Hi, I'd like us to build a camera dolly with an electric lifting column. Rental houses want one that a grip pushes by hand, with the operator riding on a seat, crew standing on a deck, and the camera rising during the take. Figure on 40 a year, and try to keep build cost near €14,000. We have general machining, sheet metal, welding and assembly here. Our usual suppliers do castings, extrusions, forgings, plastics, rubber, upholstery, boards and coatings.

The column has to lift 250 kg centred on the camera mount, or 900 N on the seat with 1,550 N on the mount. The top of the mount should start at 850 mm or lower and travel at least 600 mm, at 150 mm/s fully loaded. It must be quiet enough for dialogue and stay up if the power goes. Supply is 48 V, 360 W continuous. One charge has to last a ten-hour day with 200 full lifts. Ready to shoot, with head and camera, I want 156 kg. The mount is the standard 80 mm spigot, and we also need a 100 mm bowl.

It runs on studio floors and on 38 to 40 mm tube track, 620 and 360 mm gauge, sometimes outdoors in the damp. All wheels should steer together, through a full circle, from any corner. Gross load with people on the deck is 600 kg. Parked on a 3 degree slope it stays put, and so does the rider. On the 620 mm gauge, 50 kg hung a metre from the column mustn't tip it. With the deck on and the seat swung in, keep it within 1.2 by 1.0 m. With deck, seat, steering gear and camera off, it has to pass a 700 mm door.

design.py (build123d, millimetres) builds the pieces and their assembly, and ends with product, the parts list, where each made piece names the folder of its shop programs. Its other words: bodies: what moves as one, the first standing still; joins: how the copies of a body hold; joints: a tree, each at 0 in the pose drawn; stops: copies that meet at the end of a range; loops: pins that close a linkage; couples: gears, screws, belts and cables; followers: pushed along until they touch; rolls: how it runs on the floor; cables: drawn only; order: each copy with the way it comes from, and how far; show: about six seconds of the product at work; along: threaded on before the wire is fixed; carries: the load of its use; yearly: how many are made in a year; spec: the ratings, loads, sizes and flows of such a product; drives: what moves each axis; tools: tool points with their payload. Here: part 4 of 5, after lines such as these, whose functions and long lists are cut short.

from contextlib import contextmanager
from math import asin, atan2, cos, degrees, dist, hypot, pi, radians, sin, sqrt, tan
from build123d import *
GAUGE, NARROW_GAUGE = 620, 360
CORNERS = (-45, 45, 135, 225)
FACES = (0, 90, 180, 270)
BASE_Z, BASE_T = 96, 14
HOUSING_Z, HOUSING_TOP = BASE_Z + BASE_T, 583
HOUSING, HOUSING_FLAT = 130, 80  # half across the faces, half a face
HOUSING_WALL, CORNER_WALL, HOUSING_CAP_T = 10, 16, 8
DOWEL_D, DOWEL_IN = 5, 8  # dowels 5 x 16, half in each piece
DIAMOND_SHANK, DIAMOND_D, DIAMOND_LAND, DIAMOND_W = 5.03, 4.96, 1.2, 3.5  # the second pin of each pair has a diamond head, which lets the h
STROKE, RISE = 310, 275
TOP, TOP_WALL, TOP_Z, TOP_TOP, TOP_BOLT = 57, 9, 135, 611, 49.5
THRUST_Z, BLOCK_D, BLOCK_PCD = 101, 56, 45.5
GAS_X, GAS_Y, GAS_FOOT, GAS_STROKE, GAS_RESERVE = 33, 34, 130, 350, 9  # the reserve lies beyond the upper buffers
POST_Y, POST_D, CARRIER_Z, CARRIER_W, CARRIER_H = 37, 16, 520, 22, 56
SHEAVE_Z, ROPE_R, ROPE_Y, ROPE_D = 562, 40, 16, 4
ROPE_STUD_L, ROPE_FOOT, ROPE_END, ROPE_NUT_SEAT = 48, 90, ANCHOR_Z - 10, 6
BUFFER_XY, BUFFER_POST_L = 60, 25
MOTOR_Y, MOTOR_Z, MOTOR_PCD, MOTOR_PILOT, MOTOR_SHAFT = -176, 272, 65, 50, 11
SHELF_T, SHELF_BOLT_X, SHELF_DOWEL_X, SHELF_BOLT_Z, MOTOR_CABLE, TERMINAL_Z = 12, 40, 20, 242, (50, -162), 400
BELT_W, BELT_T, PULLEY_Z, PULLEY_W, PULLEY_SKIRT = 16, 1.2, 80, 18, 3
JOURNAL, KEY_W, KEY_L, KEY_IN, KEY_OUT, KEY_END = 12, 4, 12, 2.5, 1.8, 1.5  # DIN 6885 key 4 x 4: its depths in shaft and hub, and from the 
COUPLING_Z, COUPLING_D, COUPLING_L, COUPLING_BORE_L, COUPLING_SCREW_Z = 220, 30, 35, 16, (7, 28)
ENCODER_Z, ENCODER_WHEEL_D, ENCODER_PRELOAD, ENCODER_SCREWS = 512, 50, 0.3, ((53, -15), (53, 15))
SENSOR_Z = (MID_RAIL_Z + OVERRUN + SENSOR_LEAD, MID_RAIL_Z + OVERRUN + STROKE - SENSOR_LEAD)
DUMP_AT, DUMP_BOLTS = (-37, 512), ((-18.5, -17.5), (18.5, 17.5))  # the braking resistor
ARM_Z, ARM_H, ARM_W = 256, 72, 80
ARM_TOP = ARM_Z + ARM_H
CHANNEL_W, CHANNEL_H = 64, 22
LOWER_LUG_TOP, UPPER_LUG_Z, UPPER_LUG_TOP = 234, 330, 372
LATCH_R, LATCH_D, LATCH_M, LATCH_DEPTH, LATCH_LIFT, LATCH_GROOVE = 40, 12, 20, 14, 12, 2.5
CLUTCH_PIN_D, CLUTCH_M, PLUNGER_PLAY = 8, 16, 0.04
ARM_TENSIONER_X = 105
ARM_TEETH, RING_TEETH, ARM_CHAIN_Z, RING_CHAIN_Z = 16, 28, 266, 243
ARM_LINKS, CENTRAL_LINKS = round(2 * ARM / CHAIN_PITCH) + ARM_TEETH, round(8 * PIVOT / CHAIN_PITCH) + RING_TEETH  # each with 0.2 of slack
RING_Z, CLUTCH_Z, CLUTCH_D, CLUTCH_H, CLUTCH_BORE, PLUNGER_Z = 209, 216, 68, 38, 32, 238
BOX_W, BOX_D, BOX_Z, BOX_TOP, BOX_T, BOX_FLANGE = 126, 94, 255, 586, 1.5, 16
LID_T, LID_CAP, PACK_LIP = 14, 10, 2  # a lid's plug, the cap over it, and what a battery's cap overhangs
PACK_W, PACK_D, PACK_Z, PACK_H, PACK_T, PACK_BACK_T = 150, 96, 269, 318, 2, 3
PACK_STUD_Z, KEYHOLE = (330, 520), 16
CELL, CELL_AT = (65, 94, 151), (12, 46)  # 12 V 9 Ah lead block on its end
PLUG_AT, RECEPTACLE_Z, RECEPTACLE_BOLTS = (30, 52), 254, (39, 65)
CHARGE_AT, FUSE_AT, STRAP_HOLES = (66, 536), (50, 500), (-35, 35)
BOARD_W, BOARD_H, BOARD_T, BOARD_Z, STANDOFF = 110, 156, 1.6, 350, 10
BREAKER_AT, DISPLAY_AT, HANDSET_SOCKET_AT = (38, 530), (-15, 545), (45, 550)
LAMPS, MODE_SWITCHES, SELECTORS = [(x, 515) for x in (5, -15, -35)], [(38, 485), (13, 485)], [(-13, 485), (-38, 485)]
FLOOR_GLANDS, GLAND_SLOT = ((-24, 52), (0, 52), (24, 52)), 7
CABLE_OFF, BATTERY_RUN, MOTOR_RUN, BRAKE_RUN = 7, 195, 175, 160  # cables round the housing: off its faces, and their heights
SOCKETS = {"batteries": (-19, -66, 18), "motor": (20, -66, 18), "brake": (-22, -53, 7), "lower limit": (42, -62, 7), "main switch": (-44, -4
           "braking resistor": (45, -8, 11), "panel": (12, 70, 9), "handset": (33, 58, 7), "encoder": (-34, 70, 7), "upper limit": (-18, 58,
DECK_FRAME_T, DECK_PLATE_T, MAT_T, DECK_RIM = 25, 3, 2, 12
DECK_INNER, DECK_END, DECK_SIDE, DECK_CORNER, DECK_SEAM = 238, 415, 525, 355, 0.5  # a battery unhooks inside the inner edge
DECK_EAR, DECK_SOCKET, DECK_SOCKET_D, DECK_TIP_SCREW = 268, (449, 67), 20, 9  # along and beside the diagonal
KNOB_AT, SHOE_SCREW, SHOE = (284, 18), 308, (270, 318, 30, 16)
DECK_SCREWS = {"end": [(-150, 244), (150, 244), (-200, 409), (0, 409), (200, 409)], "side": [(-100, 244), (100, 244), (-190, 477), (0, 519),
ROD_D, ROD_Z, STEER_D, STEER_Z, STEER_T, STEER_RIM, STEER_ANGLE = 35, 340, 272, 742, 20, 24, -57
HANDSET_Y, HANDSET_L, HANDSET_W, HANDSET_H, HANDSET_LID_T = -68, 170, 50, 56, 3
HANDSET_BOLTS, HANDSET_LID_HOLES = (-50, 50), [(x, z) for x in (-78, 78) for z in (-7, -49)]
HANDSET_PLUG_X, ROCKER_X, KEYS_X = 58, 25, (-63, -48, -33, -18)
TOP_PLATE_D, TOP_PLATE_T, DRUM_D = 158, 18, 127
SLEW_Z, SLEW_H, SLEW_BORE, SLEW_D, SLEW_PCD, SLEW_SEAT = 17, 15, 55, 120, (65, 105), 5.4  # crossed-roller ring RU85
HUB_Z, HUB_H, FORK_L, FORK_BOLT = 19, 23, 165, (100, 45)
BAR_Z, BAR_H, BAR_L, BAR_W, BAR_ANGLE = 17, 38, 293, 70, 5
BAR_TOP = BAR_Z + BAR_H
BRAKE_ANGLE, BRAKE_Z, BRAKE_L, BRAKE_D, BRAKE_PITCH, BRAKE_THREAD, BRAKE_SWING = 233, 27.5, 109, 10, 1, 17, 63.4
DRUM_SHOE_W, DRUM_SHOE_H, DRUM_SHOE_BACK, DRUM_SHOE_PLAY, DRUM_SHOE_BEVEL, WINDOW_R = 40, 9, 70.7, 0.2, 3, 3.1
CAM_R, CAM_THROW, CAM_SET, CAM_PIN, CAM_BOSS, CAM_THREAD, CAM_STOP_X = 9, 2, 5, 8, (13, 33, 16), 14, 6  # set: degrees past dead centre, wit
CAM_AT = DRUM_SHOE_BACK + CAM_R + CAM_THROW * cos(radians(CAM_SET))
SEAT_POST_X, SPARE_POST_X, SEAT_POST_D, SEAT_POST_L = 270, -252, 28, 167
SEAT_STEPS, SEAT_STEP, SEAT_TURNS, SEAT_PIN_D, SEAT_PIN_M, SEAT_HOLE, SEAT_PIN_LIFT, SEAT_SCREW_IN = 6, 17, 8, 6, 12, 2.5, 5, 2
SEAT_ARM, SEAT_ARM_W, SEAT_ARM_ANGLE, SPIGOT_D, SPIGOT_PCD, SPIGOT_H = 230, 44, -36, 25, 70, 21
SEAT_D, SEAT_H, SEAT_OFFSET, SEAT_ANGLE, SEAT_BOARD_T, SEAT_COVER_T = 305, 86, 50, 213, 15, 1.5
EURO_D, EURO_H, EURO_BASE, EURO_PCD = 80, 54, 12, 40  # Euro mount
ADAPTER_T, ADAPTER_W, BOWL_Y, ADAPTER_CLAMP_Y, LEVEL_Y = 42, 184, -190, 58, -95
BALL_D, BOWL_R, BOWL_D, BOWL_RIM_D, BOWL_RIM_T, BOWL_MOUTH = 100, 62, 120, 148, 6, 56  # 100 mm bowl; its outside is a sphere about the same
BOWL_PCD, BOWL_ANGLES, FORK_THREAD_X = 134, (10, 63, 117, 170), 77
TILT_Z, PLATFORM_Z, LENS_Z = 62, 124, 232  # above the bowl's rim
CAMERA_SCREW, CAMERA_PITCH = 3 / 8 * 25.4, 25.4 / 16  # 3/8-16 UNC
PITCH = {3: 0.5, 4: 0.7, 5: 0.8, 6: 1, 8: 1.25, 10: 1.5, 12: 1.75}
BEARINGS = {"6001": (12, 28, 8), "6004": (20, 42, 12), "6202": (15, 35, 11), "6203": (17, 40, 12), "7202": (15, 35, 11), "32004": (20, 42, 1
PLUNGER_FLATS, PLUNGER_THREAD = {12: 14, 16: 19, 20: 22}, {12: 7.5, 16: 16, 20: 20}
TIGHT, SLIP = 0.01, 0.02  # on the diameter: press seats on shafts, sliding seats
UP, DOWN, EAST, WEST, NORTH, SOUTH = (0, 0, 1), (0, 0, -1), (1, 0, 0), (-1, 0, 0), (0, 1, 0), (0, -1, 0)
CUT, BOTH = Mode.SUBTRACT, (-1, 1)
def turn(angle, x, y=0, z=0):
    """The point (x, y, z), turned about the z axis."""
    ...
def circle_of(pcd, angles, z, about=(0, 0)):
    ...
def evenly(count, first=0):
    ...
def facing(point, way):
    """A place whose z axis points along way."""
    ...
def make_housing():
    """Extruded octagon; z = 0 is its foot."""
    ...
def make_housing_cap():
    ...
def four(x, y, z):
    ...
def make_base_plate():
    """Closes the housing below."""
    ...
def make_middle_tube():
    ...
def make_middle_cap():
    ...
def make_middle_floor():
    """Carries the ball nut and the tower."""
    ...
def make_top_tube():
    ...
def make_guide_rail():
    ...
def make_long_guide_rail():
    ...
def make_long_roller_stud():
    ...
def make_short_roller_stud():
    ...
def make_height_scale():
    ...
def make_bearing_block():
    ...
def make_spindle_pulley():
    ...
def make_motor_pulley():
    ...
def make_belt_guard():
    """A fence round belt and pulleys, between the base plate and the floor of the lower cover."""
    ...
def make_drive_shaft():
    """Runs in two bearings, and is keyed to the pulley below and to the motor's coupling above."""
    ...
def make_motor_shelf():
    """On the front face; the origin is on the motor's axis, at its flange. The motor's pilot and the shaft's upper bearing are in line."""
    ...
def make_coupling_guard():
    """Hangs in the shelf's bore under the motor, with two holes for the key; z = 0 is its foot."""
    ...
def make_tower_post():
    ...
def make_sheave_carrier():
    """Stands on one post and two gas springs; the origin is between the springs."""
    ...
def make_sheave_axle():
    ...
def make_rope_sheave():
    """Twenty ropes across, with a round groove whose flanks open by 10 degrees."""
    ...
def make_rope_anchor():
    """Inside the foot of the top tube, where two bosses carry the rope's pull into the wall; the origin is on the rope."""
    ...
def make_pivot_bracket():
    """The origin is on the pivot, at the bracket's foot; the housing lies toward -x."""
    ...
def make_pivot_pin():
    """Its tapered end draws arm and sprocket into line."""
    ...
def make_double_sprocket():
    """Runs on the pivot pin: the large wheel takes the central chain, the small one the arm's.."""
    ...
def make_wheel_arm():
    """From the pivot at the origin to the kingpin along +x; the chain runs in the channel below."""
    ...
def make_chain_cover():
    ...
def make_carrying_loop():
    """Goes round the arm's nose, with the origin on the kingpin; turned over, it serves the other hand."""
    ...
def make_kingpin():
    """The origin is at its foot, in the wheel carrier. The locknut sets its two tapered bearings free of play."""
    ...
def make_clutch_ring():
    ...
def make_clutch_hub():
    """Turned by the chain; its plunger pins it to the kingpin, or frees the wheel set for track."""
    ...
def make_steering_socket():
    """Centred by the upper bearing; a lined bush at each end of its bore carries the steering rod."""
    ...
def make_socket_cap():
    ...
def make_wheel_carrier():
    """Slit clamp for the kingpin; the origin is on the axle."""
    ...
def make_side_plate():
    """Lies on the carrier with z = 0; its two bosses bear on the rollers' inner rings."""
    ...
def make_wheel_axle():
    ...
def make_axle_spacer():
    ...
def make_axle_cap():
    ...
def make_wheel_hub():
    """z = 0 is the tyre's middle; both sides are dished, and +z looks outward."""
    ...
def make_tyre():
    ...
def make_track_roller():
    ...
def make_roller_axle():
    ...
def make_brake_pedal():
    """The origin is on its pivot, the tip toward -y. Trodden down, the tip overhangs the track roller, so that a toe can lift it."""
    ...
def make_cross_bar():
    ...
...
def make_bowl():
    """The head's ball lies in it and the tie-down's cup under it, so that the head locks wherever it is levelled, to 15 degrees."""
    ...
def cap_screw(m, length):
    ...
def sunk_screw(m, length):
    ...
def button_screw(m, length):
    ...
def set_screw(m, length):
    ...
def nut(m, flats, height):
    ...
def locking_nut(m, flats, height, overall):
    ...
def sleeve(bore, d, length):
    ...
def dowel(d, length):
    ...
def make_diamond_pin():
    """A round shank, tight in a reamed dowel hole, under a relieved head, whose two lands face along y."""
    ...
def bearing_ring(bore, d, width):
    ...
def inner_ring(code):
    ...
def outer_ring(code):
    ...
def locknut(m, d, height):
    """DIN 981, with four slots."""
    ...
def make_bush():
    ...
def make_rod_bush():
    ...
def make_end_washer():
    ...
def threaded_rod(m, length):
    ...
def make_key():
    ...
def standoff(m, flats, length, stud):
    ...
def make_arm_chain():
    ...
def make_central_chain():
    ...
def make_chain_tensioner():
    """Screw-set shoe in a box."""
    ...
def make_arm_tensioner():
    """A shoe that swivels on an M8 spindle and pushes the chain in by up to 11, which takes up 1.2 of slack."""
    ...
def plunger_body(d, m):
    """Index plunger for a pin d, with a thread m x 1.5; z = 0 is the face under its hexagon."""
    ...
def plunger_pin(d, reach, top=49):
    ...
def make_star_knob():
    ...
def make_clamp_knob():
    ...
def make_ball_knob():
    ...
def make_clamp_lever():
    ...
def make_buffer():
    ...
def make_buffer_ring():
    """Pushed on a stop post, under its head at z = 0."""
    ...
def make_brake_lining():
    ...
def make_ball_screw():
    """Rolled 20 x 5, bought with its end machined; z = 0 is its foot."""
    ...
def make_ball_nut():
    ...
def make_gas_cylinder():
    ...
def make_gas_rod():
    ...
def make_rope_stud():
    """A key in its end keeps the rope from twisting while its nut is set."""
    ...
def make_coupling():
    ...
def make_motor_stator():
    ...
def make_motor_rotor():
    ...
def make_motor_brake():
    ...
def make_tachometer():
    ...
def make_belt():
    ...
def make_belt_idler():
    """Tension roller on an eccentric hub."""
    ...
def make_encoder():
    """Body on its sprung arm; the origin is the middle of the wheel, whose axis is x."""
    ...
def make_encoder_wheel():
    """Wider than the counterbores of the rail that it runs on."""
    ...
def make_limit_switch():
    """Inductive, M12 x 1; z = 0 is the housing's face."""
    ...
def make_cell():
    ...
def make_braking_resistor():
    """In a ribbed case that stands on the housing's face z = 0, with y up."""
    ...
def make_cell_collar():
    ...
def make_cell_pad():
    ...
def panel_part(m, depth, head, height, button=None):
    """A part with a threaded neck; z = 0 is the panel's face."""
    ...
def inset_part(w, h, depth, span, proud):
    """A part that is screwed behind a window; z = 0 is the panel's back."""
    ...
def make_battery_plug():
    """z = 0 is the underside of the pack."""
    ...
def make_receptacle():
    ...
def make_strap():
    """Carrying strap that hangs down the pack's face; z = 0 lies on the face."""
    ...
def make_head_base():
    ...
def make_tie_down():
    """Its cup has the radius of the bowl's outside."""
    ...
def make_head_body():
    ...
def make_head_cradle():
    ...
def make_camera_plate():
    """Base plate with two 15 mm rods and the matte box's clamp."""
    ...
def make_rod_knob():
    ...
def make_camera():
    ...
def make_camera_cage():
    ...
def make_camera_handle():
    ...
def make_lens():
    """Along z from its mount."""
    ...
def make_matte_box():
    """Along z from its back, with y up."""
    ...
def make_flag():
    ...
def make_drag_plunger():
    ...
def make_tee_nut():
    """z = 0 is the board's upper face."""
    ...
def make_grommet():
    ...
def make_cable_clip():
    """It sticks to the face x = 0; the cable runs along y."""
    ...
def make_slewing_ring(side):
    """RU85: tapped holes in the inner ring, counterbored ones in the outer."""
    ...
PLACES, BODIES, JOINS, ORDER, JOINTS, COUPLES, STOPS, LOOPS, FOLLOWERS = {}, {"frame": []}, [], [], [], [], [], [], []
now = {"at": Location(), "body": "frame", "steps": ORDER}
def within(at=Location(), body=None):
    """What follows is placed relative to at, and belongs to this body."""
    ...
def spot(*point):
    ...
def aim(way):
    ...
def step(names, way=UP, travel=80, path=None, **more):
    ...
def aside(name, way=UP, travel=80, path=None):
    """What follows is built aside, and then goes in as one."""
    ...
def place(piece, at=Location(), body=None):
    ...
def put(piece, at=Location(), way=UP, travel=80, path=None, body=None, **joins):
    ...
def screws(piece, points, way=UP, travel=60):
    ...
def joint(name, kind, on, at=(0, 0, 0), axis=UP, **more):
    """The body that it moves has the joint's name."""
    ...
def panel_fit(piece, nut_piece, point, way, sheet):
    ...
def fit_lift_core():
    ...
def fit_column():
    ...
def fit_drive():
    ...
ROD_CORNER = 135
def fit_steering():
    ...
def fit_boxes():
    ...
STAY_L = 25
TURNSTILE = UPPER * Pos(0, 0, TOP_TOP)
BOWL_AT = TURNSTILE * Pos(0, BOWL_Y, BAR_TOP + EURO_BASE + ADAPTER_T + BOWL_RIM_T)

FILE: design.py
def fit_seat():
    put("Seat post", Pos(0, 0, BAR_TOP), UP, 200)
    screws("Set screw M8x10", [(SEAT_POST_D / 2 - SEAT_SCREW_IN + 10, 0, BAR_TOP - BAR_H / 2)], EAST)
    foot = BAR_TOP - SEAT_POST_L
    with within(Pos(0, 0, foot) * Rot(0, 0, SEAT_ARM_ANGLE - BAR_ANGLE), "seat arm"):
        joint("seat arm", "turn-slide", "turnstile", range={"slide": [0, SEAT_POST_L - BAR_H - SEAT_ARM_W], "turn": [-50, 155]}, after={"seat pin": SEAT_PIN_LIFT}, holds_by=["Seat pin-1", "Seat post-1"])
        put("Seat arm", way=DOWN)
        screws("Drag plunger", [(0, -SEAT_POST_D / 2 + 0.025 - 10, (SEAT_ARM_W + SEAT_STEP) / 2)], SOUTH)
        with within(facing((0, SEAT_ARM_W / 2, SEAT_ARM_W / 2), NORTH)):
            step([place("Seat plunger"), place("Seat pin", body="seat pin")])
            joint("seat pin", "slide", "seat arm", range=[0, SEAT_PIN_LIFT])
        with within(Pos(SEAT_ARM, 0, SEAT_ARM_W) * Rot(0, 0, SEAT_ANGLE - SEAT_ARM_ANGLE), "seat"), aside("seat"):
            joint("seat", "hinge", "seat arm", lifts_off=True, holds_by=["Clamp knob-1", "Seat spigot-1"])
            with within(Pos(SEAT_OFFSET, 0, SPIGOT_H)):
                board = put("Seat board")
                for point in circle_of(SPIGOT_PCD, evenly(4, 45), SEAT_BOARD_T, (-SEAT_OFFSET, 0)):
                    put("Tee nut", Pos(point), press=board)
                put("Seat foam", glue=board)
                put("Seat cover", glue=board)
            put("Seat spigot", way=DOWN)
            screws("Cap screw M6x20", circle_of(SPIGOT_PCD, evenly(4, 45), SPIGOT_H - 6), DOWN)
        screws("Clamp knob", [(SEAT_ARM + SPIGOT_D / 2 - 0.025 + 16, 0, SEAT_ARM_W / 2)], EAST)
    put("Post cap", facing((0, 0, foot), DOWN), DOWN)
    screws("Countersunk screw M8x20", [(0, 0, foot - 8)], DOWN)


def fit_camera():
    put("Bowl")
    screws("Countersunk screw M5x16", circle_of(BOWL_PCD, BOWL_ANGLES, 0))
    step([place("Head base"), place("Head body", body="pan"), place("Head cradle", body="tilt")], UP, 150)
    put("Tie-down", way=DOWN)
    joint("pan", "hinge", "turnstile", holds_by=["Head body-1", "Head base-1"])
    joint("tilt", "hinge", "pan", (0, 0, TILT_Z), EAST, range=[-60, 75], holds_by=["Head cradle-1", "Head body-1"])
    with within(body="tilt"):
        front = Pos(0, 0, LENS_Z) * Rot(90, 0, 0)
        rig = [place(piece) for piece in ("Camera plate", "Camera", "Camera cage", "Camera handle")]
        rig += [place("Lens", front * Pos(0, 0, 68)), place("Matte box", front * Pos(0, 0, 170)), place("Flag", Pos(0, -214, LENS_Z + 68) * Rot(150, 0, 0) * Pos(0, 0, -2))]
        step(rig + [place("Rod knob", facing((side * 42, -184, PLATFORM_Z + 18), (side, 0, 0))) for side in BOTH])


def fit_turnstile_brake():
    """About the column's axis, with the lever along +x."""
    with within(body="drum shoe"), aside("drum shoe", EAST):
        shoe = put("Drum shoe")
        put("Brake lining", way=WEST, glue=shoe)
    joint("drum shoe", "slide", "turnstile", (DRUM_SHOE_BACK, 0, 0), EAST)
    with within(Pos(CAM_AT, 0, 0)):
        with within(body="brake"), aside("brake", EAST):
            cam, foot = put("Brake cam"), CAM_BOSS[1] - CAM_THREAD
            put("Brake rod", facing((foot, 0, 0), EAST), EAST)
            knob = put("Ball knob", facing((foot + BRAKE_L, 0, 0), EAST), EAST)
        put("Dowel 8x22", Pos(0, 0, HUB_Z - BRAKE_Z), press="Turnstile hub-1")
        pin = put("Dowel 5x16", Pos(*cam_stop(), -DOWEL_IN), press="Turnstile hub-1")
        joint("brake", "hinge", "turnstile", range=[-BRAKE_SWING, 0], holds_by=[cam, shoe])
    FOLLOWERS.append({"joint": "drum shoe", "between": [shoe, cam], "pushed": True})
    STOPS.extend([{"joint": "brake", "at": -BRAKE_SWING, "between": [knob, "Turnstile bar-1"]}, {"joint": "brake", "at": 0, "between": [cam, pin]}])


def fit_turnstile():
    with within(TURNSTILE, "top"):
        with aside("top plate"):
            put("Top plate")
            step([place("Slewing ring outer", Pos(0, 0, SLEW_Z)), place("Slewing ring inner", Pos(0, 0, SLEW_Z) * Rot(0, 0, BAR_ANGLE), "turnstile")])
            screws("Cap screw M5x20", circle_of(SLEW_PCD[1], evenly(8, 22.5), SLEW_Z + SLEW_H - SLEW_SEAT))
        screws("Cap screw M6x25", four(TOP_BOLT, TOP_BOLT, TOP_PLATE_T - 7))
        joint("turnstile", "hinge", "top", after={"brake": -BRAKE_SWING}, holds_by=["Brake lining-1", "Top plate-1"])
        with within(Rot(0, 0, BAR_ANGLE), "turnstile"):
            put("Turnstile hub", Pos(0, 0, HUB_Z))
            with within(Rot(0, 0, BRAKE_ANGLE) * Pos(0, 0, BRAKE_Z)):
                fit_turnstile_brake()
            put("Turnstile bar", Pos(0, 0, BAR_Z))
            screws("Cap screw M5x30", circle_of(SLEW_PCD[0], evenly(8, 22.5), BAR_TOP - 5.5))
            screws("Button screw M8x30", [(FORK_BOLT[0], side * FORK_BOLT[1], BAR_TOP) for side in BOTH])
            put("Euro mount", Pos(0, 0, BAR_TOP))
            screws("Cap screw M8x30", circle_of(EURO_PCD, evenly(4), BAR_TOP + 18))
            with within(Pos(SEAT_POST_X, 0, 0)):
                fit_seat()
            screws("Clamp knob", [(SPARE_POST_X, -SEAT_POST_D / 2 - 16, BAR_TOP - BAR_H / 2)], SOUTH)  # for a second seat post; its socket is empty
        with within(Pos(0, 0, BAR_TOP + EURO_BASE), "turnstile"):
            adapter = put("Bowl adapter", clamp="Euro mount-1")
            put("Clamp lever", Plane((24, ADAPTER_CLAMP_Y, ADAPTER_T / 2), x_dir=turn(90, 1, 0, -1), z_dir=EAST).location, EAST)
            put("Spirit level", facing((ADAPTER_W / 2 - 10, LEVEL_Y, ADAPTER_T / 2), EAST), EAST, glue=adapter)
    with within(BOWL_AT, "turnstile"):
        fit_camera()


def fit_deck():
    plate = DECK_FRAME_T + DECK_PLATE_T
    for k, (a, kind) in enumerate(zip(FACES, ("end", "side", "end", "side")), 1):
        deck, knobs = f"deck {k}", [f"knob {k}{side}" for side in "ab"]
        with within(Rot(0, 0, a) * Pos(0, 0, ARM_TOP), deck):
            with aside(deck, NORTH, 300):
                put(f"{kind.title()} deck frame")
                top = put(f"{kind.title()} deck plate", Pos(0, 0, DECK_FRAME_T))
                screws("Countersunk screw M4x12", [(x, y, plate) for x, y in DECK_SCREWS[kind]])
                put(f"{kind.title()} deck mat", Pos(0, 0, plate), glue=top)
                for side in BOTH:
                    put("Deck shoe", Pos(by_seam(*KNOB_AT, side, plate)) * Rot(0, 0, 90 - 45 * side))
                    screws("Set screw M8x40", [by_seam(DECK_SOCKET[0] + DECK_SOCKET_D / 2 + (43.5 if kind == "end" else 40), DECK_SOCKET[1], side, DECK_FRAME_T / 2)], by_seam(1, 0, side))
                    if kind == "end":
                        screws("Set screw M5x8", [deck_tip(side)], by_seam(1, 0, side))
                screws("Countersunk screw M6x30", seam_points(SHOE_SCREW, KNOB_AT[1], plate + SHOE[3]))
            joint(deck, "slide", "frame", (0, DECK_INNER, 0), NORTH, range=[0, 300], loose=True, after=dict.fromkeys(knobs, KNOB_TURNS * 360))
            for knob, side in zip(knobs, BOTH):
                seat = by_seam(*KNOB_AT, side, plate + SHOE[3])
                put("Star knob", Pos(seat), body=knob)
                joint(knob, "screw", f"arm {CORNERS.index((a + 135 - 45 * side) % 360 - 45) + 1}", seat, pitch=PITCH[8], range=[0, KNOB_TURNS * 360], comes_out=True)


KNOB_TURNS = 12
ROD_AT = Pos(turn(ROD_CORNER, GAUGE / sqrt(2)))
HANDSET = ROD_AT * Rot(0, 0, STEER_ANGLE) * Pos(0, HANDSET_Y, STEER_Z)
ROD_BODY = f"steer {CORNERS.index(ROD_CORNER) + 1}"


def fit_steering_rod():
    with within(ROD_AT, ROD_BODY), aside("steering rod"):
        put("Steering rod", Pos(0, 0, ROD_Z), rests=f"Drive pin-{CORNERS.index(ROD_CORNER) + 1}")
        with within(Rot(0, 0, STEER_ANGLE) * Pos(0, 0, STEER_Z)):
            put("Steering wheel")
            screws("Countersunk screw M6x30", [(0, side * 9, STEER_T) for side in BOTH])
            with within(Pos(0, HANDSET_Y, 0)):
                face = -HANDSET_W / 2 - HANDSET_LID_T
                put("Handset case", way=DOWN)
                screws("Countersunk screw M6x30", [(x, 0, STEER_T) for x in HANDSET_BOLTS])
                screws("Stop button", [(HANDSET_L / 2, 0, -24)], EAST)
                screws("Handset plug", [(HANDSET_PLUG_X, 6, -HANDSET_H)], DOWN)
                with aside("handset lid", SOUTH):
                    put("Handset lid", Pos(0, -HANDSET_W / 2, 0))
                    for x in KEYS_X:
                        panel_fit("Memory key", "Panel nut M8", (x, face, -30), SOUTH, HANDSET_LID_T)
                    put("Rocker", Plane((ROCKER_X, -HANDSET_W / 2, -30), x_dir=EAST, z_dir=SOUTH).location, NORTH)
                    screws("Button screw M3x8", [(ROCKER_X + side * 27, face, -30) for side in BOTH], SOUTH)
                screws("Button screw M4x10", [(x, face, z) for x, z in HANDSET_LID_HOLES], SOUTH)


fit_lift_core()
fit_column()
fit_drive()
fit_steering()
fit_boxes()
fit_turnstile()
fit_deck()
fit_steering_rod()


# ---------------------------------------------------------------- materials and bought parts

ALUMINIUM, STRONG, SHEET, STEEL, STAINLESS = "aluminium 6061-T6", "aluminium 7075-T6", "aluminium 5052-H32", "steel C45", "stainless steel 303"
BLACK, BRIGHT, BLUE, POLISHED, BLACKENED, ZINCED, PLASTIC = "#1d1d21 anodised aluminium", "aluminium", "#2b7fd9 anodised aluminium", "stainless steel", "blackened steel", "zinc steel", "#18181a plastic"

MADE = {
    (ALUMINIUM, BLACK): ["Housing", "Housing cap", "Base plate", "Middle cap", "Top plate", "Motor shelf", "Pivot bracket", "Wheel arm", "Carrying loop", "Wheel carrier", "Wheel hub", "Box lid", "Box floor",
                         "Battery lid", "Battery floor", "End deck frame", "Side deck frame", "Deck shoe", "Steering rod", "Steering wheel", "Handset case", "Post cap", "Bowl"],
    (ALUMINIUM, "#34343e anodised aluminium"): ["Middle tube", "Seat arm", "Bowl adapter"],
    (ALUMINIUM, "#55536a anodised aluminium"): ["Top tube"],
    (ALUMINIUM, BRIGHT): ["Middle floor", "Bearing block", "Spindle pulley", "Motor pulley", "Sheave carrier", "Clutch ring", "Axle spacer", "Turnstile hub"],
    (STRONG, BLACK): ["Double sprocket", "Clutch hub", "Side plate", "Turnstile bar", "Euro mount"],
    (SHEET, BLACK): ["Chain cover", "Battery back", "Handset lid"],
    (SHEET, "#1d1d21 paint"): ["Motor cover", "Electronics cover", "Battery case"],
    (STRONG, BLUE): ["Brake pedal"],
    ("structural steel S355", ZINCED): ["Brake link"],
    (SHEET, BRIGHT): ["End deck plate", "Side deck plate", "Battery stiffener"],
    (STEEL, BLACKENED): ["Long roller stud", "Short roller stud", "Drive shaft", "Sheave axle", "Rope sheave", "Wheel axle"],  # greased, as plating would spoil their bearing seats
    (STEEL, ZINCED): ["Tower post", "Rope anchor", "Cross bar", "Tyre shoe", "Drum shoe"],
    (STAINLESS, POLISHED): ["Steering socket", "Axle cap", "Roller axle", "Battery stud"],
    ("stainless steel 420", POLISHED): ["Guide rail", "Long guide rail", "Brake cam", "Pivot pin", "Kingpin", "Brake rod", "Seat post", "Seat spigot"],  # the round ones from tempered bar, 600 MPa yield
    ("acetal (POM)", PLASTIC): ["Socket cap", "Belt guard", "Coupling guard"],
    ("acetal (POM)", "#3a3a3c plastic"): ["Track roller"],
    ("ABS", "#25252a plastic"): ["Lower cover"],
    ("rubber NR", "#4b4b4f rubber"): ["Tyre"],
    ("rubber EPDM", "#4e4e4c rubber"): ["End deck mat", "Side deck mat"],
    ("plywood", "beech"): ["Seat board"],
    ("foam", "grey foam"): ["Seat foam"],
    ("leather", "#222226 fabric"): ["Seat cover"],
    ("FR4", "green plastic"): ["Drive board"],  # lacquered against damp, but for its sockets
}
PIECES = {name: {"folder": name.lower().replace(" ", "_"), "material": material, "finish": finish} for (material, finish), names in MADE.items() for name in names}
PIECES |= {f"{name} scale": {"folder": "height_scale", "material": SHEET, "finish": finish} for name, finish in (("Blue", BLUE), ("Yellow", "#d9bd3c anodised aluminium"), ("Black", BLACK))}


def thread(male, d, z0, z1, pitch=None, at=(0, 0)):
    return {"male": male, "d": d, "pitch": pitch or PITCH[d], "from": [*at[:2], z0], "to": [*at[:2], z1]}


def buy(name, sold_as, grams, finish=POLISHED, material="steel", threads=None, **more):
    PIECES[name] = {"bought": sold_as, "grams": grams, "finish": finish, "material": material, **({"threads": threads} if threads else {}), **more}


PIECES["Housing"]["threads"] = [{"male": False, "d": 8, "pitch": PITCH[8], "from": [side * HOUSING, 0, z - HOUSING_Z], "to": [side * (HOUSING - HOUSING_WALL), 0, z - HOUSING_Z]} for side in BOTH for z in PACK_STUD_Z]
PIECES["Brake cam"]["threads"] = [{"male": False, "d": BRAKE_D, "pitch": BRAKE_PITCH, "from": [CAM_BOSS[1], 0, 0], "to": [CAM_BOSS[1] - CAM_THREAD, 0, 0]}]
PIECES["Wheel arm"]["threads"] = [{"male": False, "d": 8, "pitch": PITCH[8], "from": [ARM_TENSIONER_X, -ARM_W / 2, ARM_CHAIN_Z - ARM_Z], "to": [ARM_TENSIONER_X, -CHANNEL_W / 2, ARM_CHAIN_Z - ARM_Z]}]
PIECES["Battery stud"]["threads"] = [thread(True, 8, -2, -HOUSING_WALL)]
PIECES["Brake rod"]["threads"] = [thread(True, BRAKE_D, 0, BRAKE_THREAD, BRAKE_PITCH)]

STANDARDS = {"Cap screw": "ISO4762", "Countersunk screw": "ISO10642", "Button screw": "ISO7380", "Set screw": "ISO4026", "Nut": "ISO4032", "Thin nut": "ISO4035", "Locking nut": "ISO7040", "Wave washer": "DIN137", "Dowel": "ISO2338"}
PIECES |= {name: {"bought": f"{STANDARDS[kind]} {size}", "finish": POLISHED} for name in PLACES for kind, _, size in [name.rpartition(" ")] if kind in STANDARDS}
PIECES |= {f"Bearing {code} {side}": {"bought": f"BEARING {code}"} for code in ("6001", "6004", "6202") for side in ("inner", "outer")}
PIECES |= {"Guide roller": {"bought": "BEARING 6203"}, "Bracket dowel": {"bought": "ISO2338 8x24"}, "Post stud": {"bought": "ROD M8x25"}}

MOTOR = "DC servo motor 48 V 310 W 1.0 Nm 3000 rpm with spring-applied holding brake 4 Nm and tachometer"
BALL_SCREW, GAS_SPRING = "ball screw 20x5 with flanged nut", f"gas spring 10/22, 700 N, stroke {GAS_STROKE}"
ENCODER, SLEW = "incremental encoder 5 V 1000 pulses with measuring wheel on a sprung arm", "crossed roller bearing RU85"
HEAD, RIG = "fluid head with 100 mm ball, drag and locks", "cinema camera with its own battery, lens, cage, rods and matte box"
for code, sold_as, inner, outer in (("7202", "sealed angular contact ball bearing 7202 B 2RS 15x35x11", 15, 30), ("32004", "tapered roller bearing 32004 X 20x42x15", 28, 70), ("32005", "tapered roller bearing 32005 X 25x47x15", 33, 80)):
    buy(f"Bearing {code} inner", sold_as, inner)
    buy(f"Bearing {code} outer", sold_as, outer)
buy("Slewing ring inner", SLEW, 420, threads=[thread(False, 5, 0, SLEW_H, at=p) for p in circle_of(SLEW_PCD[0], evenly(8, 22.5), 0)])
buy("Slewing ring outer", SLEW, 580)
buy("Ball screw", BALL_SCREW, 950, threads=[thread(True, 15, BASE_Z - 0.5 - PULLEY_Z, THRUST_Z + 1.5 - PULLEY_Z, 1), thread(False, 5, 0, 13)])
buy("Ball nut", BALL_SCREW, 350)
buy("Spindle locknut", "locknut DIN 981 KM2 M15x1", 10, threads=[thread(False, 15, 0, 5, 1)])
buy("Kingpin locknut", "locknut DIN 981 KM4 M20x1", 19, threads=[thread(False, 20, 0, 6, 1)])
buy("Gas spring", GAS_SPRING, 360, BLACK, threads=[thread(True, 8, CARRIER_Z - GAS_FOOT, CARRIER_Z - GAS_FOOT + 10)])
buy("Gas spring rod", GAS_SPRING, 250, "chrome", threads=[thread(True, 8, 0, -10)])
buy("Rope stud", "swaged threaded terminal M8 for 4 mm wire rope", 17, threads=[thread(True, 8, 0, 26)])
buy("Sheave spacer", "spacer ring 15x21x1.5", 2)
buy("Buffer", "rubber buffer 18x12 with M6 stud", 9, "black rubber", "rubber", [thread(True, 6, 0, -10)])
buy("Buffer post", "hexagon standoff M6x25, male-female", 16, threads=[thread(True, 6, 0, -10), thread(False, 6, BUFFER_POST_L, BUFFER_POST_L - 12)])
buy("Buffer ring", "polyurethane buffer ring 25x16x12", 4, "black rubber", "rubber")
buy("Coupling", "jaw coupling 30x35, 12 Nm, bores 11 and 12 with keyways; its jaws still drive if the spider fails", 55, BRIGHT, "aluminium",
    [{"male": False, "d": 5, "pitch": PITCH[5], "from": [0, -COUPLING_D / 2, z], "to": [0, -JOURNAL / 2, z]} for z in COUPLING_SCREW_Z])
buy("Motor stator", MOTOR, 2700, BLACK, threads=[thread(False, 6, 0, 14, at=p) for p in circle_of(MOTOR_PCD, evenly(4, 45), 0)])
buy("Motor rotor", MOTOR, 1400)
buy("Motor brake", MOTOR, 750, BLACKENED)
buy("Tachometer", MOTOR, 300, BLACK)
buy("End washer", "countersunk shaft end washer 18x3.5 for M5", 6)
buy("Pulley spacer", "spacer ring 12x17x2", 2)
buy("Drive pin", "hardened dowel pin ISO 8734, 8 m6 x 32", 13)
buy("Diamond pin", f"hardened and ground diamond dowel pin, shank {DOWEL_D} u6 x {DOWEL_IN}, head {DIAMOND_D} x {DOWEL_IN}", 2)
buy("Key", "parallel key DIN 6885 A 4x4x12", 1.5)
buy("Belt", "endless flat belt 16 x 1.2, aramid cord, oil-proof", 12, "black rubber", "rubber")
buy("Belt idler", "eccentric belt tension roller 26x18", 55)
buy("Encoder", ENCODER, 120, BLACK, "aluminium")
buy("Encoder wheel", ENCODER, 25, "black rubber", "rubber")
buy("Limit switch", "inductive proximity switch M12x1, reach 4, 12 V, NPN, with a closing and an opening output", 25, threads=[thread(True, 12, 0, -30, 1)])
buy("Bush", "flanged sintered bronze bush 25x30x24", 42, "bronze", "sintered bronze")
buy("Rod bush", "PTFE-lined steel bush 35x39x10", 18)
buy("Brake lining", "nitrile rubber friction lining 34x8x3, 80 Shore A", 1, "black rubber", "rubber")
buy("Arm tensioner", "chain tensioner for 06B, slide shoe on an M8 spindle", 12, threads=[thread(True, 8, 3, 27)])
buy("Arm chain", f"roller chain ISO 06B-1, pre-stretched, {ARM_LINKS} links", 235, BLACKENED)
buy("Central chain", f"roller chain ISO 06B-1, pre-stretched, {CENTRAL_LINKS} links", 640, BLACKENED)
buy("Chain tensioner", "chain tensioner for 06B with slide shoe, set by a screw", 110, PLASTIC, "acetal (POM)")
for unit, sold_as, m, grams in (("Latch", "spring index plunger M20x1.5, extended hardened pin 12, stroke 12", LATCH_M, 70), ("Clutch", "spring index plunger M16x1.5 with rest position, hardened pin 8, stroke 8", CLUTCH_M, 45),
                                ("Seat", "short spring index plunger M12x1.5, hardened pin 6, stroke 5", SEAT_PIN_M, 20)):
    buy(f"{unit} plunger", sold_as, grams, threads=[thread(True, m, 0, -PLUNGER_THREAD[m], 1.5)])
    buy(f"{unit} pin", sold_as, grams - 5, BLUE)
buy("Cover stay", "hexagon standoff M5x25, male-female", 9, threads=[thread(True, 5, 0, -8), thread(False, 5, STAY_L, STAY_L - 12)])
buy("Board standoff", "hexagon standoff M4x10, male-female", 3, "brass", "brass", [thread(True, 4, 0, -8), thread(False, 4, STANDOFF, 1)])
buy("Star knob", "star knob 32 with stud M8x58", 38, PLASTIC, threads=[thread(True, 8, -30, -58)])
buy("Clamp knob", "knurled thumb screw DIN 464 M8x16", 55, threads=[thread(True, 8, 0, -16)])
buy("Ball knob", "ball knob 21 with stud M5", 14, "#5aa5e6 paint", "aluminium", [thread(True, 5, 0, -9)])
buy("Clamp lever", "adjustable clamp lever M10x45", 110, BLACK, threads=[thread(True, 10, 0, -45)])
buy("Drag plunger", "spring plunger M8 with brass pad", 3, threads=[thread(True, 8, 0, -10)])
buy("Tee nut", "pronged tee nut M6", 4, threads=[thread(False, 6, 1.2, -9)])
buy("Spirit level", "spirit level vial 14x10", 2, "#7cc65a plastic", "acrylic")
buy("Cable clip", "self-adhesive cable clip for 6 mm", 1, PLASTIC, "PA6")
buy("Grommet", "slit rubber cable grommet 20/15", 1, "black rubber", "rubber")
buy("Cell", "sealed lead battery 12 V 9 Ah, 151x65x94", 2600, "#3c3c3c plastic", "ABS")
buy("Cell pad", "self-adhesive foam pad 90x60x5", 3, "grey foam", "foam")
buy("Cell collar", "self-adhesive foam strip 6x3, 330 long", 1, "grey foam", "foam")
buy("Battery plug", "blind-mate battery plug, 2 poles, 60 V 30 A", 15, PLASTIC, "PA6", [thread(True, 16, 0, LID_T, 1.5)])
buy("Receptacle", "blind-mate battery receptacle, 2 poles, 60 V 30 A", 60, PLASTIC, "PA6")
buy("Carrying strap", "rubber carrying strap", 18, "#2e2e2e rubber", "rubber")
buy("Main switch", "rocker circuit breaker 65 V DC 10 A", 45, "#c0281e plastic", "PA6", [thread(False, 3, 0, -8, at=(side * 22, 0)) for side in BOTH])
buy("Voltage display", "LCD panel voltmeter 0 to 60 V", 25, "#9aa59a plastic", "ABS", [thread(False, 3, 0, -8, at=(side * 32, 0)) for side in BOTH])
buy("Braking resistor", "aluminium-clad resistor 12 ohm 100 W", 115, "#c9a227 anodised aluminium", "aluminium")
buy("Rocker", "self-centring proportional rocker with 5 k potentiometer and a contact that closes off centre", 35, PLASTIC, "PA6", [thread(False, 3, 0, -8, at=(side * 27, 0)) for side in BOTH])
for name, sold_as, m, depth, finish in (
    ("Lamp", "LED indicator M8, 5 V", 8, 16, "#e0b020 plastic"), ("Mode switch", "latching push switch M12, 24 V 1 A", 12, 20, PLASTIC), ("Selector", "rotary selector switch M10, 4 positions", 10, 20, POLISHED),
    ("Handset socket", "circular socket M12, 12 poles", 12, 14, POLISHED), ("Handset plug", "circular connector M12, 12 poles", 12, 8, POLISHED), ("Charging socket", "charging socket M16, 3 poles, 24 V 3 A", 16, 18, POLISHED),
    ("Fuse holder", "panel fuse holder M12 with 15 A fuse", 12, 26, "#d8d8d8 plastic"), ("Memory key", "push button M8, 24 V 50 mA", 8, 14, "#c8d8c8 plastic"), ("Stop button", "lit latching stop button M12, normally closed, 48 V 1 A", 12, 24, "#d0202c plastic"),
):
    buy(name, sold_as, m, finish, "PA6", [thread(True, m, 0, -depth, 1)])
for m in (8, 10, 12, 16):
    buy(f"Panel nut M{m}", f"panel nut M{m}x1", m / 8, threads=[thread(False, m, 0, 2.5, 1)])
buy("Head base", HEAD, 500, "#b9b6b4 paint", "aluminium", [thread(True, 10, -60, -105)])
buy("Head body", HEAD, 1500, "#bdbac2 paint", "aluminium")
buy("Head cradle", HEAD, 800, "#b5b0a4 paint", "aluminium", [thread(True, CAMERA_SCREW, PLATFORM_Z, PLATFORM_Z + 9, CAMERA_PITCH)])
buy("Tie-down", "tie-down knob with cup, M10, for 100 mm bowl", 200, BLACK, "aluminium", [thread(False, 10, -BOWL_R, -110)])
buy("Camera plate", RIG, 800, BLACK, "aluminium", [thread(False, CAMERA_SCREW, PLATFORM_Z, PLATFORM_Z + 12, CAMERA_PITCH)])
for name, grams, finish in (("Camera", 2600, "#141416 paint"), ("Camera cage", 600, "#77777c paint"), ("Camera handle", 300, BLACK), ("Lens", 900, "#1a1a1e paint"), ("Matte box", 400, "#202024 plastic"), ("Flag", 90, "#28282c paint"), ("Rod knob", 6, BLUE)):
    buy(name, RIG, grams, finish, "aluminium")


def copies(name, shape):
    return [at * shape for at in PLACES[name]]


if __name__ == "__main__":
    assembly = Compound(children=[
        *copies("Middle floor", make_middle_floor()),  # Middle floor
        *copies("Bearing block", make_bearing_block()),  # Bearing block
        *copies("Base plate", make_base_plate()),  # Base plate
        *copies("Sheave axle", make_sheave_axle()),  # Sheave axle
        *copies("Rope sheave", make_rope_sheave()),  # Rope sheave
        *copies("Sheave carrier", make_sheave_carrier()),  # Sheave carrier
        *copies("Tower post", make_tower_post()),  # Tower post
        *copies("Top tube", make_top_tube()),  # Top tube
        *copies("Guide rail", make_guide_rail()),  # Guide rail
        *copies("Long guide rail", make_long_guide_rail()),  # Long guide rail
        *copies("Yellow scale", make_height_scale()),  # Yellow scale
        *copies("Black scale", make_height_scale()),  # Black scale
        *copies("Rope anchor", make_rope_anchor()),  # Rope anchor
        *copies("Middle tube", make_middle_tube()),  # Middle tube
        *copies("Short roller stud", make_short_roller_stud()),  # Short roller stud
        *copies("Blue scale", make_height_scale()),  # Blue scale
        *copies("Housing", make_housing()),  # Housing
        *copies("Long roller stud", make_long_roller_stud()),  # Long roller stud
        *copies("Housing cap", make_housing_cap()),  # Housing cap
        *copies("Middle cap", make_middle_cap()),  # Middle cap
        *copies("Drive shaft", make_drive_shaft()),  # Drive shaft
        *copies("Motor shelf", make_motor_shelf()),  # Motor shelf
        *copies("Motor pulley", make_motor_pulley()),  # Motor pulley
        *copies("Spindle pulley", make_spindle_pulley()),  # Spindle pulley
        *copies("Belt guard", make_belt_guard()),  # Belt guard
        *copies("Coupling guard", make_coupling_guard()),  # Coupling guard
        *copies("Pivot bracket", make_pivot_bracket()),  # Pivot bracket
        *copies("Wheel arm", make_wheel_arm()),  # Wheel arm
        *copies("Double sprocket", make_double_sprocket()),  # Double sprocket
        *copies("Kingpin", make_kingpin()),  # Kingpin
        *copies("Clutch ring", make_clutch_ring()),  # Clutch ring
        *copies("Clutch hub", make_clutch_hub()),  # Clutch hub
        *copies("Steering socket", make_steering_socket()),  # Steering socket
        *copies("Socket cap", make_socket_cap()),  # Socket cap
        *copies("Carrying loop", make_carrying_loop()),  # Carrying loop
        *copies("Chain cover", make_chain_cover()),  # Chain cover
        *copies("Wheel carrier", make_wheel_carrier()),  # Wheel carrier
        *copies("Wheel axle", make_wheel_axle()),  # Wheel axle
        *copies("Side plate", make_side_plate()),  # Side plate
        *copies("Track roller", make_track_roller()),  # Track roller
        *copies("Roller axle", make_roller_axle()),  # Roller axle
        *copies("Brake pedal", make_brake_pedal()),  # Brake pedal
        *copies("Cross bar", make_cross_bar()),  # Cross bar
        *copies("Brake link", make_brake_link()),  # Brake link
        *copies("Tyre shoe", make_tyre_shoe()),  # Tyre shoe
        *copies("Axle spacer", make_axle_spacer()),  # Axle spacer
        *copies("Wheel hub", make_wheel_hub()),  # Wheel hub
        *copies("Tyre", make_tyre()),  # Tyre
        *copies("Axle cap", make_axle_cap()),  # Axle cap
        *copies("Pivot pin", make_pivot_pin()),  # Pivot pin
        *copies("Motor cover", make_motor_cover()),  # Motor cover
        *copies("Box lid", make_box_lid()),  # Box lid
        *copies("Drive board", make_drive_board()),  # Drive board
        *copies("Electronics cover", make_electronics_cover()),  # Electronics cover
        *copies("Box floor", make_box_floor()),  # Box floor
        *copies("Battery stud", make_battery_stud()),  # Battery stud
        *copies("Battery case", make_battery_case()),  # Battery case
        *copies("Battery stiffener", make_battery_stiffener()),  # Battery stiffener
        *copies("Battery floor", make_battery_floor()),  # Battery floor
        *copies("Battery lid", make_battery_lid()),  # Battery lid
        *copies("Battery back", make_battery_back()),  # Battery back
        *copies("Lower cover", make_lower_cover()),  # Lower cover

        *copies("Top plate", make_top_plate()),  # Top plate
        *copies("Turnstile hub", make_turnstile_hub()),  # Turnstile hub
        *copies("Turnstile bar", make_turnstile_bar()),  # Turnstile bar
        *copies("Drum shoe", make_drum_shoe()),  # Drum shoe
        *copies("Brake cam", make_brake_cam()),  # Brake cam
        *copies("Brake rod", make_brake_rod()),  # Brake rod
        *copies("Euro mount", make_euro_mount()),  # Euro mount
        *copies("Seat post", make_seat_post()),  # Seat post
        *copies("Seat arm", make_seat_arm()),  # Seat arm
        *copies("Seat board", make_seat_board()),  # Seat board
        *copies("Seat foam", make_seat_foam()),  # Seat foam
        *copies("Seat cover", make_seat_cover()),  # Seat cover
        *copies("Seat spigot", make_seat_spigot()),  # Seat spigot
        *copies("Post cap", make_post_cap()),  # Post cap
        *copies("Bowl adapter", make_bowl_adapter()),  # Bowl adapter
        *copies("Bowl", make_bowl()),  # Bowl
        *copies("End deck frame", make_end_deck_frame()),  # End deck frame
        *copies("End deck plate", make_end_deck_plate()),  # End deck plate
        *copies("End deck mat", make_end_deck_mat()),  # End deck mat
        *copies("Deck shoe", make_deck_shoe()),  # Deck shoe
        *copies("Side deck frame", make_side_deck_frame()),  # Side deck frame
        *copies("Side deck plate", make_side_deck_plate()),  # Side deck plate
        *copies("Side deck mat", make_side_deck_mat()),  # Side deck mat
        *copies("Steering rod", make_steering_rod()),  # Steering rod
        *copies("Steering wheel", make_steering_wheel()),  # Steering wheel
        *copies("Handset case", make_handset_case()),  # Handset case
        *copies("Handset lid", make_handset_lid()),  # Handset lid
        *copies("Ball screw", make_ball_screw()),  # Ball screw
        *copies("Ball nut", make_ball_nut()),  # Ball nut
        *copies("Bearing 7202 inner", inner_ring("7202")),  # Bearing 7202 inner
        *copies("Bearing 7202 outer", outer_ring("7202")),  # Bearing 7202 outer
        *copies("Spindle locknut", locknut(15, 25, 5)),  # Spindle locknut
        *copies("Buffer post", standoff(6, 10, BUFFER_POST_L, 10)),  # Buffer post
        *copies("Buffer", make_buffer()),  # Buffer
        *copies("Buffer ring", make_buffer_ring()),  # Buffer ring
        *copies("Rope stud", make_rope_stud()),  # Rope stud
        *copies("Bearing 6202 inner", inner_ring("6202")),  # Bearing 6202 inner
        *copies("Bearing 6202 outer", outer_ring("6202")),  # Bearing 6202 outer
        *copies("Sheave spacer", sleeve(15.1, 21, 1.5)),  # Sheave spacer
        *copies("Post stud", threaded_rod(8, 25)),  # Post stud
        *copies("Gas spring", make_gas_cylinder()),  # Gas spring
        *copies("Gas spring rod", make_gas_rod()),  # Gas spring rod
        *copies("Guide roller", bearing_ring(*BEARINGS["6203"])),  # Guide roller
        *copies("Bearing 6001 inner", inner_ring("6001")),  # Bearing 6001 inner
        *copies("Bearing 6001 outer", outer_ring("6001")),  # Bearing 6001 outer
        *copies("Pulley spacer", sleeve(12.1, 17, 2)),  # Pulley spacer
        *copies("Motor stator", make_motor_stator()),  # Motor stator
        *copies("Motor rotor", make_motor_rotor()),  # Motor rotor
        *copies("Motor brake", make_motor_brake()),  # Motor brake
        *copies("Tachometer", make_tachometer()),  # Tachometer
        *copies("Coupling", make_coupling()),  # Coupling
        *copies("Key", make_key()),  # Key
        *copies("End washer", make_end_washer()),  # End washer
        *copies("Belt", make_belt()),  # Belt
        *copies("Belt idler", make_belt_idler()),  # Belt idler
        *copies("Encoder", make_encoder()),  # Encoder
        *copies("Encoder wheel", make_encoder_wheel()),  # Encoder wheel
        *copies("Limit switch", make_limit_switch()),  # Limit switch
        *copies("Braking resistor", make_braking_resistor()),  # Braking resistor
        *copies("Bush", make_bush()),  # Bush
        *copies("Rod bush", make_rod_bush()),  # Rod bush
        *copies("Bearing 32005 inner", inner_ring("32005")),  # Bearing 32005 inner
        *copies("Bearing 32005 outer", outer_ring("32005")),  # Bearing 32005 outer
        *copies("Bearing 32004 inner", inner_ring("32004")),  # Bearing 32004 inner
        *copies("Bearing 32004 outer", outer_ring("32004")),  # Bearing 32004 outer
        *copies("Kingpin locknut", locknut(20, 32, 6)),  # Kingpin locknut
        *copies("Drive pin", dowel(8 + TIGHT, 32)),  # Drive pin
        *copies("Arm chain", make_arm_chain()),  # Arm chain
        *copies("Arm tensioner", make_arm_tensioner()),  # Arm tensioner
        *copies("Clutch plunger", plunger_body(CLUTCH_PIN_D, CLUTCH_M)),  # Clutch plunger
        *copies("Clutch pin", plunger_pin(CLUTCH_PIN_D, (CLUTCH_D - CLUTCH_BORE) / 2 + 7)),  # Clutch pin
        *copies("Bearing 6004 inner", inner_ring("6004")),  # Bearing 6004 inner
        *copies("Bearing 6004 outer", outer_ring("6004")),  # Bearing 6004 outer
        *copies("Latch plunger", plunger_body(LATCH_D, LATCH_M)),  # Latch plunger
        *copies("Latch pin", plunger_pin(LATCH_D, UPPER_LUG_TOP - ARM_TOP + LATCH_DEPTH)),  # Latch pin
        *copies("Central chain", make_central_chain()),  # Central chain
        *copies("Chain tensioner", make_chain_tensioner()),  # Chain tensioner
        *copies("Board standoff", standoff(4, 7, STANDOFF, 8)),  # Board standoff
        *copies("Lamp", panel_part(8, 16, 10, 1.5, (5, 3))),  # Lamp
        *copies("Panel nut M8", nut(8, 11, 2.5)),  # Panel nut M8
        *copies("Mode switch", panel_part(12, 20, 18, 2, (12, 3))),  # Mode switch
        *copies("Panel nut M12", nut(12, 15, 2.5)),  # Panel nut M12
        *copies("Selector", panel_part(10, 20, 14, 2, (9, 14))),  # Selector
        *copies("Panel nut M10", nut(10, 13, 2.5)),  # Panel nut M10
        *copies("Main switch", inset_part(32, 17, 38, 44, [(15, 8), (0, 4), (-15, 4)])),  # Main switch
        *copies("Voltage display", inset_part(52, 22, 14, 64, [(25, 3), (-25, 3)])),  # Voltage display
        *copies("Handset socket", panel_part(12, 14, 17, 3, (14, 20))),  # Handset socket
        *copies("Grommet", make_grommet()),  # Grommet
        *copies("Receptacle", make_receptacle()),  # Receptacle
        *copies("Charging socket", panel_part(16, 18, 26, 4, (20, 14))),  # Charging socket
        *copies("Panel nut M16", nut(16, 19, 2.5)),  # Panel nut M16
        *copies("Fuse holder", panel_part(12, 26, 16, 4)),  # Fuse holder
        *copies("Carrying strap", make_strap()),  # Carrying strap
        *copies("Battery plug", make_battery_plug()),  # Battery plug
        *copies("Cell", make_cell()),  # Cell
        *copies("Cell pad", make_cell_pad()),  # Cell pad
        *copies("Cell collar", make_cell_collar()),  # Cell collar
        *copies("Cable clip", make_cable_clip()),  # Cable clip
        *copies("Cover stay", standoff(5, 8, STAY_L, 8)),  # Cover stay
        *copies("Slewing ring outer", make_slewing_ring(1)),  # Slewing ring outer
        *copies("Slewing ring inner", make_slewing_ring(0)),  # Slewing ring inner
        *copies("Ball knob", make_ball_knob()),  # Ball knob
        *copies("Brake lining", make_brake_lining()),  # Brake lining
        *copies("Seat plunger", plunger_body(SEAT_PIN_D, SEAT_PIN_M)),  # Seat plunger
        *copies("Seat pin", plunger_pin(SEAT_PIN_D, (SEAT_ARM_W - SEAT_POST_D) / 2 + SEAT_HOLE - 0.1, 36)),  # Seat pin
        *copies("Drag plunger", make_drag_plunger()),  # Drag plunger
        *copies("Tee nut", make_tee_nut()),  # Tee nut
        *copies("Clamp knob", make_clamp_knob()),  # Clamp knob
        *copies("Clamp lever", make_clamp_lever()),  # Clamp lever
        *copies("Spirit level", dowel(13.9, 10)),  # Spirit level
        *copies("Head base", make_head_base()),  # Head base
        *copies("Head body", make_head_body()),  # Head body
        *copies("Head cradle", make_head_cradle()),  # Head cradle
        *copies("Tie-down", make_tie_down()),  # Tie-down
        *copies("Camera plate", make_camera_plate()),  # Camera plate
        *copies("Camera", make_camera()),  # Camera
        *copies("Camera cage", make_camera_cage()),  # Camera cage
        *copies("Camera handle", make_camera_handle()),  # Camera handle
        *copies("Lens", make_lens()),  # Lens
        *copies("Matte box", make_matte_box()),  # Matte box
        *copies("Flag", make_flag()),  # Flag
        *copies("Rod knob", make_rod_knob()),  # Rod knob
        *copies("Star knob", make_star_knob()),  # Star knob
        *copies("Stop button", panel_part(12, 24, 16, 2, (12, 5))),  # Stop button
        *copies("Handset plug", panel_part(12, 8, 15, 12, (10, 12))),  # Handset plug
        *copies("Memory key", panel_part(8, 14, 12, 1.5, (9, 3))),  # Memory key
        *copies("Rocker", inset_part(42, 18, 26, 54, [(20, 13), (0, 7), (-20, 13)])),  # Rocker
        *copies("Bracket dowel", dowel(8, 24)),  # Bracket dowel
        *copies("Dowel 5x16", dowel(DOWEL_D, 2 * DOWEL_IN)),  # Dowel 5x16
        *copies("Diamond pin", make_diamond_pin()),  # Diamond pin
        *copies("Dowel 8x22", dowel(CAM_PIN, 22)),  # Dowel 8x22
        *copies("Button screw M3x8", button_screw(3, 8)),  # Button screw M3x8
        *copies("Button screw M4x8", button_screw(4, 8)),  # Button screw M4x8
        *copies("Button screw M4x10", button_screw(4, 10)),  # Button screw M4x10
        *copies("Button screw M5x12", button_screw(5, 12)),  # Button screw M5x12
        *copies("Button screw M8x30", button_screw(8, 30)),  # Button screw M8x30
        *copies("Cap screw M4x12", cap_screw(4, 12)),  # Cap screw M4x12
        *copies("Cap screw M4x20", cap_screw(4, 20)),  # Cap screw M4x20
        *copies("Cap screw M5x16", cap_screw(5, 16)),  # Cap screw M5x16
        *copies("Cap screw M5x20", cap_screw(5, 20)),  # Cap screw M5x20
        *copies("Cap screw M5x30", cap_screw(5, 30)),  # Cap screw M5x30
        *copies("Cap screw M6x16", cap_screw(6, 16)),  # Cap screw M6x16
        *copies("Cap screw M6x20", cap_screw(6, 20)),  # Cap screw M6x20
        *copies("Cap screw M6x25", cap_screw(6, 25)),  # Cap screw M6x25
        *copies("Cap screw M6x40", cap_screw(6, 40)),  # Cap screw M6x40
        *copies("Cap screw M6x70", cap_screw(6, 70)),  # Cap screw M6x70
        *copies("Cap screw M8x20", cap_screw(8, 20)),  # Cap screw M8x20
        *copies("Cap screw M8x30", cap_screw(8, 30)),  # Cap screw M8x30
        *copies("Cap screw M8x35", cap_screw(8, 35)),  # Cap screw M8x35
        *copies("Cap screw M10x30", cap_screw(10, 30)),  # Cap screw M10x30
        *copies("Countersunk screw M3x8", sunk_screw(3, 8)),  # Countersunk screw M3x8
        *copies("Countersunk screw M4x12", sunk_screw(4, 12)),  # Countersunk screw M4x12
        *copies("Countersunk screw M5x16", sunk_screw(5, 16)),  # Countersunk screw M5x16
        *copies("Countersunk screw M5x20", sunk_screw(5, 20)),  # Countersunk screw M5x20
        *copies("Countersunk screw M5x25", sunk_screw(5, 25)),  # Countersunk screw M5x25
        *copies("Countersunk screw M6x12", sunk_screw(6, 12)),  # Countersunk screw M6x12
        *copies("Countersunk screw M6x20", sunk_screw(6, 20)),  # Countersunk screw M6x20
        *copies("Countersunk screw M6x30", sunk_screw(6, 30)),  # Countersunk screw M6x30
        *copies("Countersunk screw M8x12", sunk_screw(8, 12)),  # Countersunk screw M8x12
        *copies("Countersunk screw M8x20", sunk_screw(8, 20)),  # Countersunk screw M8x20
        *copies("Locking nut M6", locking_nut(6, 10, 5.2, 7)),  # Locking nut M6
        *copies("Locking nut M8", locking_nut(8, 13, 6.8, 9.2)),  # Locking nut M8
        *copies("Nut M5", nut(5, 8, 4.7)),  # Nut M5
        *copies("Nut M8", nut(8, 13, 6.8)),  # Nut M8
        *copies("Thin nut M8", nut(8, 13, 4)),  # Thin nut M8
        *copies("Set screw M5x8", set_screw(5, 8)),  # Set screw M5x8
        *copies("Set screw M8x10", set_screw(8, 10)),  # Set screw M8x10
        *copies("Set screw M8x40", set_screw(8, 40)),  # Set screw M8x40
        *copies("Wave washer M6", sleeve(6.4, 12, 0.5)),  # Wave washer M6
    ])


CABLES = []


def lead(d, *points, finish="black rubber"):
    """A cable along these points, with each corner bent to a radius of three and a half diameters."""
    way = [Vector(p) for p in points]
    runs = [(b - a).normalized() for a, b in zip(way, way[1:])]
    through = [(way[0], runs[0])]
    for corner, before, after in zip(way[1:], runs, runs[1:]):
        setback = 3.5 * d * tan(radians(before.get_angle(after)) / 2)
        through += [(corner - before * setback, before), (corner + after * setback, after)]
    through.append((way[-1], runs[-1]))
    CABLES.append({"d": d, "finish": finish, "through": [[now["body"], spot(*p), aim(run)] for p, run in through]})


def into(socket, lane, aside=0, start=None):
    """The last two points of a cable that comes along y = lane, or up from a gland at x = start, and plugs into a socket of the board."""
    x, y, height = SOCKETS[socket]
    return [(aside - x if start is None else start, lane, BOARD_Z + y), (aside - x, HOUSING + STANDOFF + BOARD_T + height, BOARD_Z + y)]


def reeve_ropes():
    """Compacted galvanised rope of 14 kN, ten times its share of 250 kg and the top stage."""
    for side in BOTH:
        x, y, z = side * ROPE_R, side * ROPE_Y, SHEAVE_Z + RISE
        over = [["lift", [-x * cos(radians(a)), y, z + ROPE_R * sin(radians(a))], [side * sin(radians(a)), 0, cos(radians(a))]] for a in range(0, 181, 45)]
        ends = [["frame", [-x, y, ROPE_FOOT + ROPE_STUD_L - 5], UP], ["top", [x, y, ROPE_END + 2 * RISE + ROPE_STUD_L - 5], DOWN]]
        CABLES.append({"d": ROPE_D, "finish": "zinc steel", "through": [ends[0], *over, ends[1]]})


def wire_chassis():
    """Inside the lower cover, round the housing and up through the floor of the electronics box."""
    out, flat, foot = HOUSING + CABLE_OFF, HOUSING_FLAT + 3, RECEPTACLE_Z - 12
    (left, middle, right), lane = (x for x, _ in FLOOR_GLANDS), HOUSING + FLOOR_GLANDS[0][1]
    lead(6, (out, PLUG_AT[1], foot), (out, PLUG_AT[1], BATTERY_RUN), (out, flat, BATTERY_RUN), (right + 3.5, lane, BATTERY_RUN), *into("batteries", lane, 9, right + 3.5))
    lead(6, (-out, -PLUG_AT[1], foot), (-out, -PLUG_AT[1], BATTERY_RUN), (-out, flat, BATTERY_RUN), (-flat, out, BATTERY_RUN), (right - 3.5, out + 12, BATTERY_RUN), (right - 3.5, lane, 225), *into("batteries", lane, -5, right - 3.5))
    for d, y, z, x, socket in ((6, 3.2, MOTOR_RUN, left + 3, "motor"), (5, -3.5, BRAKE_RUN, middle, "brake")):
        start = (MOTOR_CABLE[0], MOTOR_CABLE[1] + y)
        lead(d, (*start, TERMINAL_Z), (*start, z), (out, -flat, z), (out, flat, z), (flat - 20, lane - 22, z), (x, lane, z), *into(socket, lane, start=x))
    lead(4, (0, HOUSING + 14, SENSOR_Z[0]), (0, HOUSING + 30, SENSOR_Z[0]), (left - 4, lane, SENSOR_Z[0] + 20), *into("lower limit", lane, start=left - 4))


def wire_panel():
    face, top = HOUSING + BOX_D, BOARD_Z + BOARD_H / 2

    def drop(d, x, y, z, socket, lane, aside=0):
        down, plug = into(socket, lane, aside)
        lead(d, (x, y, z), (x, lane, z), (down[0], lane, top + 12), down, plug)

    tails = [(x, face - 16, z) for x, z in LAMPS] + [(x, face - 20, z) for x, z in MODE_SWITCHES + SELECTORS] + [(DISPLAY_AT[0], face - BOX_T - 14, DISPLAY_AT[1])]
    for k, tail in enumerate(sorted(tails)):
        drop(2, *tail, "panel", face - 46 + (tail[2] < 500) * 12 + (tail[2] < 530) * 4, 2.54 * (k - 3.5))
    x, z = BREAKER_AT
    lead(5, (x, face - BOX_T - 30, z - 27), (x, face - BOX_T - 30, z - 34), (54, face - 40, z - 60), (54, face - 40, top), *into("main switch", face - 40))
    lead(4, (0, HOUSING + 14, SENSOR_Z[1]), (0, HOUSING + 34, SENSOR_Z[1]), (18, HOUSING + 38, top + 3), *into("upper limit", HOUSING + 38))
    lead(4, (22, HOUSING + 8, ENCODER_Z), (22, HOUSING + 34, ENCODER_Z), (34, HOUSING + 34, top + 25), *into("encoder", HOUSING + 34))
    y, z = HOUSING + HANDSET_SOCKET_AT[0], HANDSET_SOCKET_AT[1]
    lead(4, (14 - BOX_W / 2, y, z), (-34, y, z), (-33, y - 8, top + 40), *into("handset", y - 8))
    x, z = DUMP_AT[0], DUMP_AT[1] - 32.5
    lead(3, (x, HOUSING + 14, z), (x, HOUSING + 14, z - 14), (-45, HOUSING + 38, top + 12), *into("braking resistor", HOUSING + 38))


def wire_battery():
    """Two cells in series through the fuse to the plug; the charging socket lies across the plug."""
    tab, lane, plug = CELL_AT[0] - CELL[1] / 2 - 6, -PLUG_AT[1], PACK_Z + LID_T + 4
    minus, plus = CELL_AT[1] - 22, CELL_AT[1] + 22
    low, high = (PACK_Z + CELL_SEAT + level * CELL[2] + 125 for level in (0, 1))
    (y, z), red = FUSE_AT, "#b02020 rubber"
    lead(3, (tab, minus, low), (lane, minus, low), (lane, PLUG_AT[0] - 4, plug + 30), (lane, PLUG_AT[0] - 4, plug))
    lead(3, (tab, plus, low), (lane + 4, plus, low), (lane + 4, minus, low + 60), (lane + 4, minus, high), (tab, minus, high))
    lead(3, (tab, plus, high), (lane, plus, high), (lane, y, z + 26), (lane, y, z + 6), finish=red)
    lead(3, (lane - 4, y, z - 6), (lane - 4, y, z - 40), (lane, PLUG_AT[0] + 4, plug + 30), (lane, PLUG_AT[0] + 4, plug), finish=red)
    lead(3, (lane - 10, CHARGE_AT[0], CHARGE_AT[1] - 8), (lane - 10, CHARGE_AT[0], z - 40), (lane - 5, PLUG_AT[0], plug + 30), (lane - 5, PLUG_AT[0], plug))


def wire_handset():
    plug = 8 - HANDSET_H
    with within(HANDSET, ROD_BODY):
        for k, x in enumerate((*KEYS_X, ROCKER_X)):
            y, tail = 11 - 1.4 * k, -HANDSET_W / 2 + (26 if x == ROCKER_X else 11)
            lead(1.2, (x, tail, -30), (x, y + 1, -30), (HANDSET_PLUG_X - 2, y, -36), (HANDSET_PLUG_X - 2, y, plug))
        lead(1.2, (HANDSET_PLUG_X + 4, 3, -29), (HANDSET_PLUG_X + 4, 3, plug))
        x, y, z = spot(HANDSET_PLUG_X, 6, -HANDSET_H - 24)
    socket = [-BOX_W / 2 - 23, HOUSING + HANDSET_SOCKET_AT[0], HANDSET_SOCKET_AT[1]]
    hanging = [[ROD_BODY, [x, y, z], DOWN], [ROD_BODY, [x, y, z - 20], DOWN], ["frame", [x + 70, y - 15, z - 230], EAST], ["frame", [socket[0] - 30, *socket[1:]], EAST], ["frame", socket, EAST]]
    CABLES.append({"d": 5, "finish": "black rubber", "through": hanging})


def wire_camera():
    """The camera's own supply lead."""
    with within(BOWL_AT, "tilt"):
        lead(3, (66, 84, LENS_Z - 48), (68, 78, LENS_Z - 75), (68, 40, LENS_Z - 75), (64, 32, LENS_Z - 58))


reeve_ropes()
wire_camera()
wire_chassis()
wire_panel()
wire_handset()
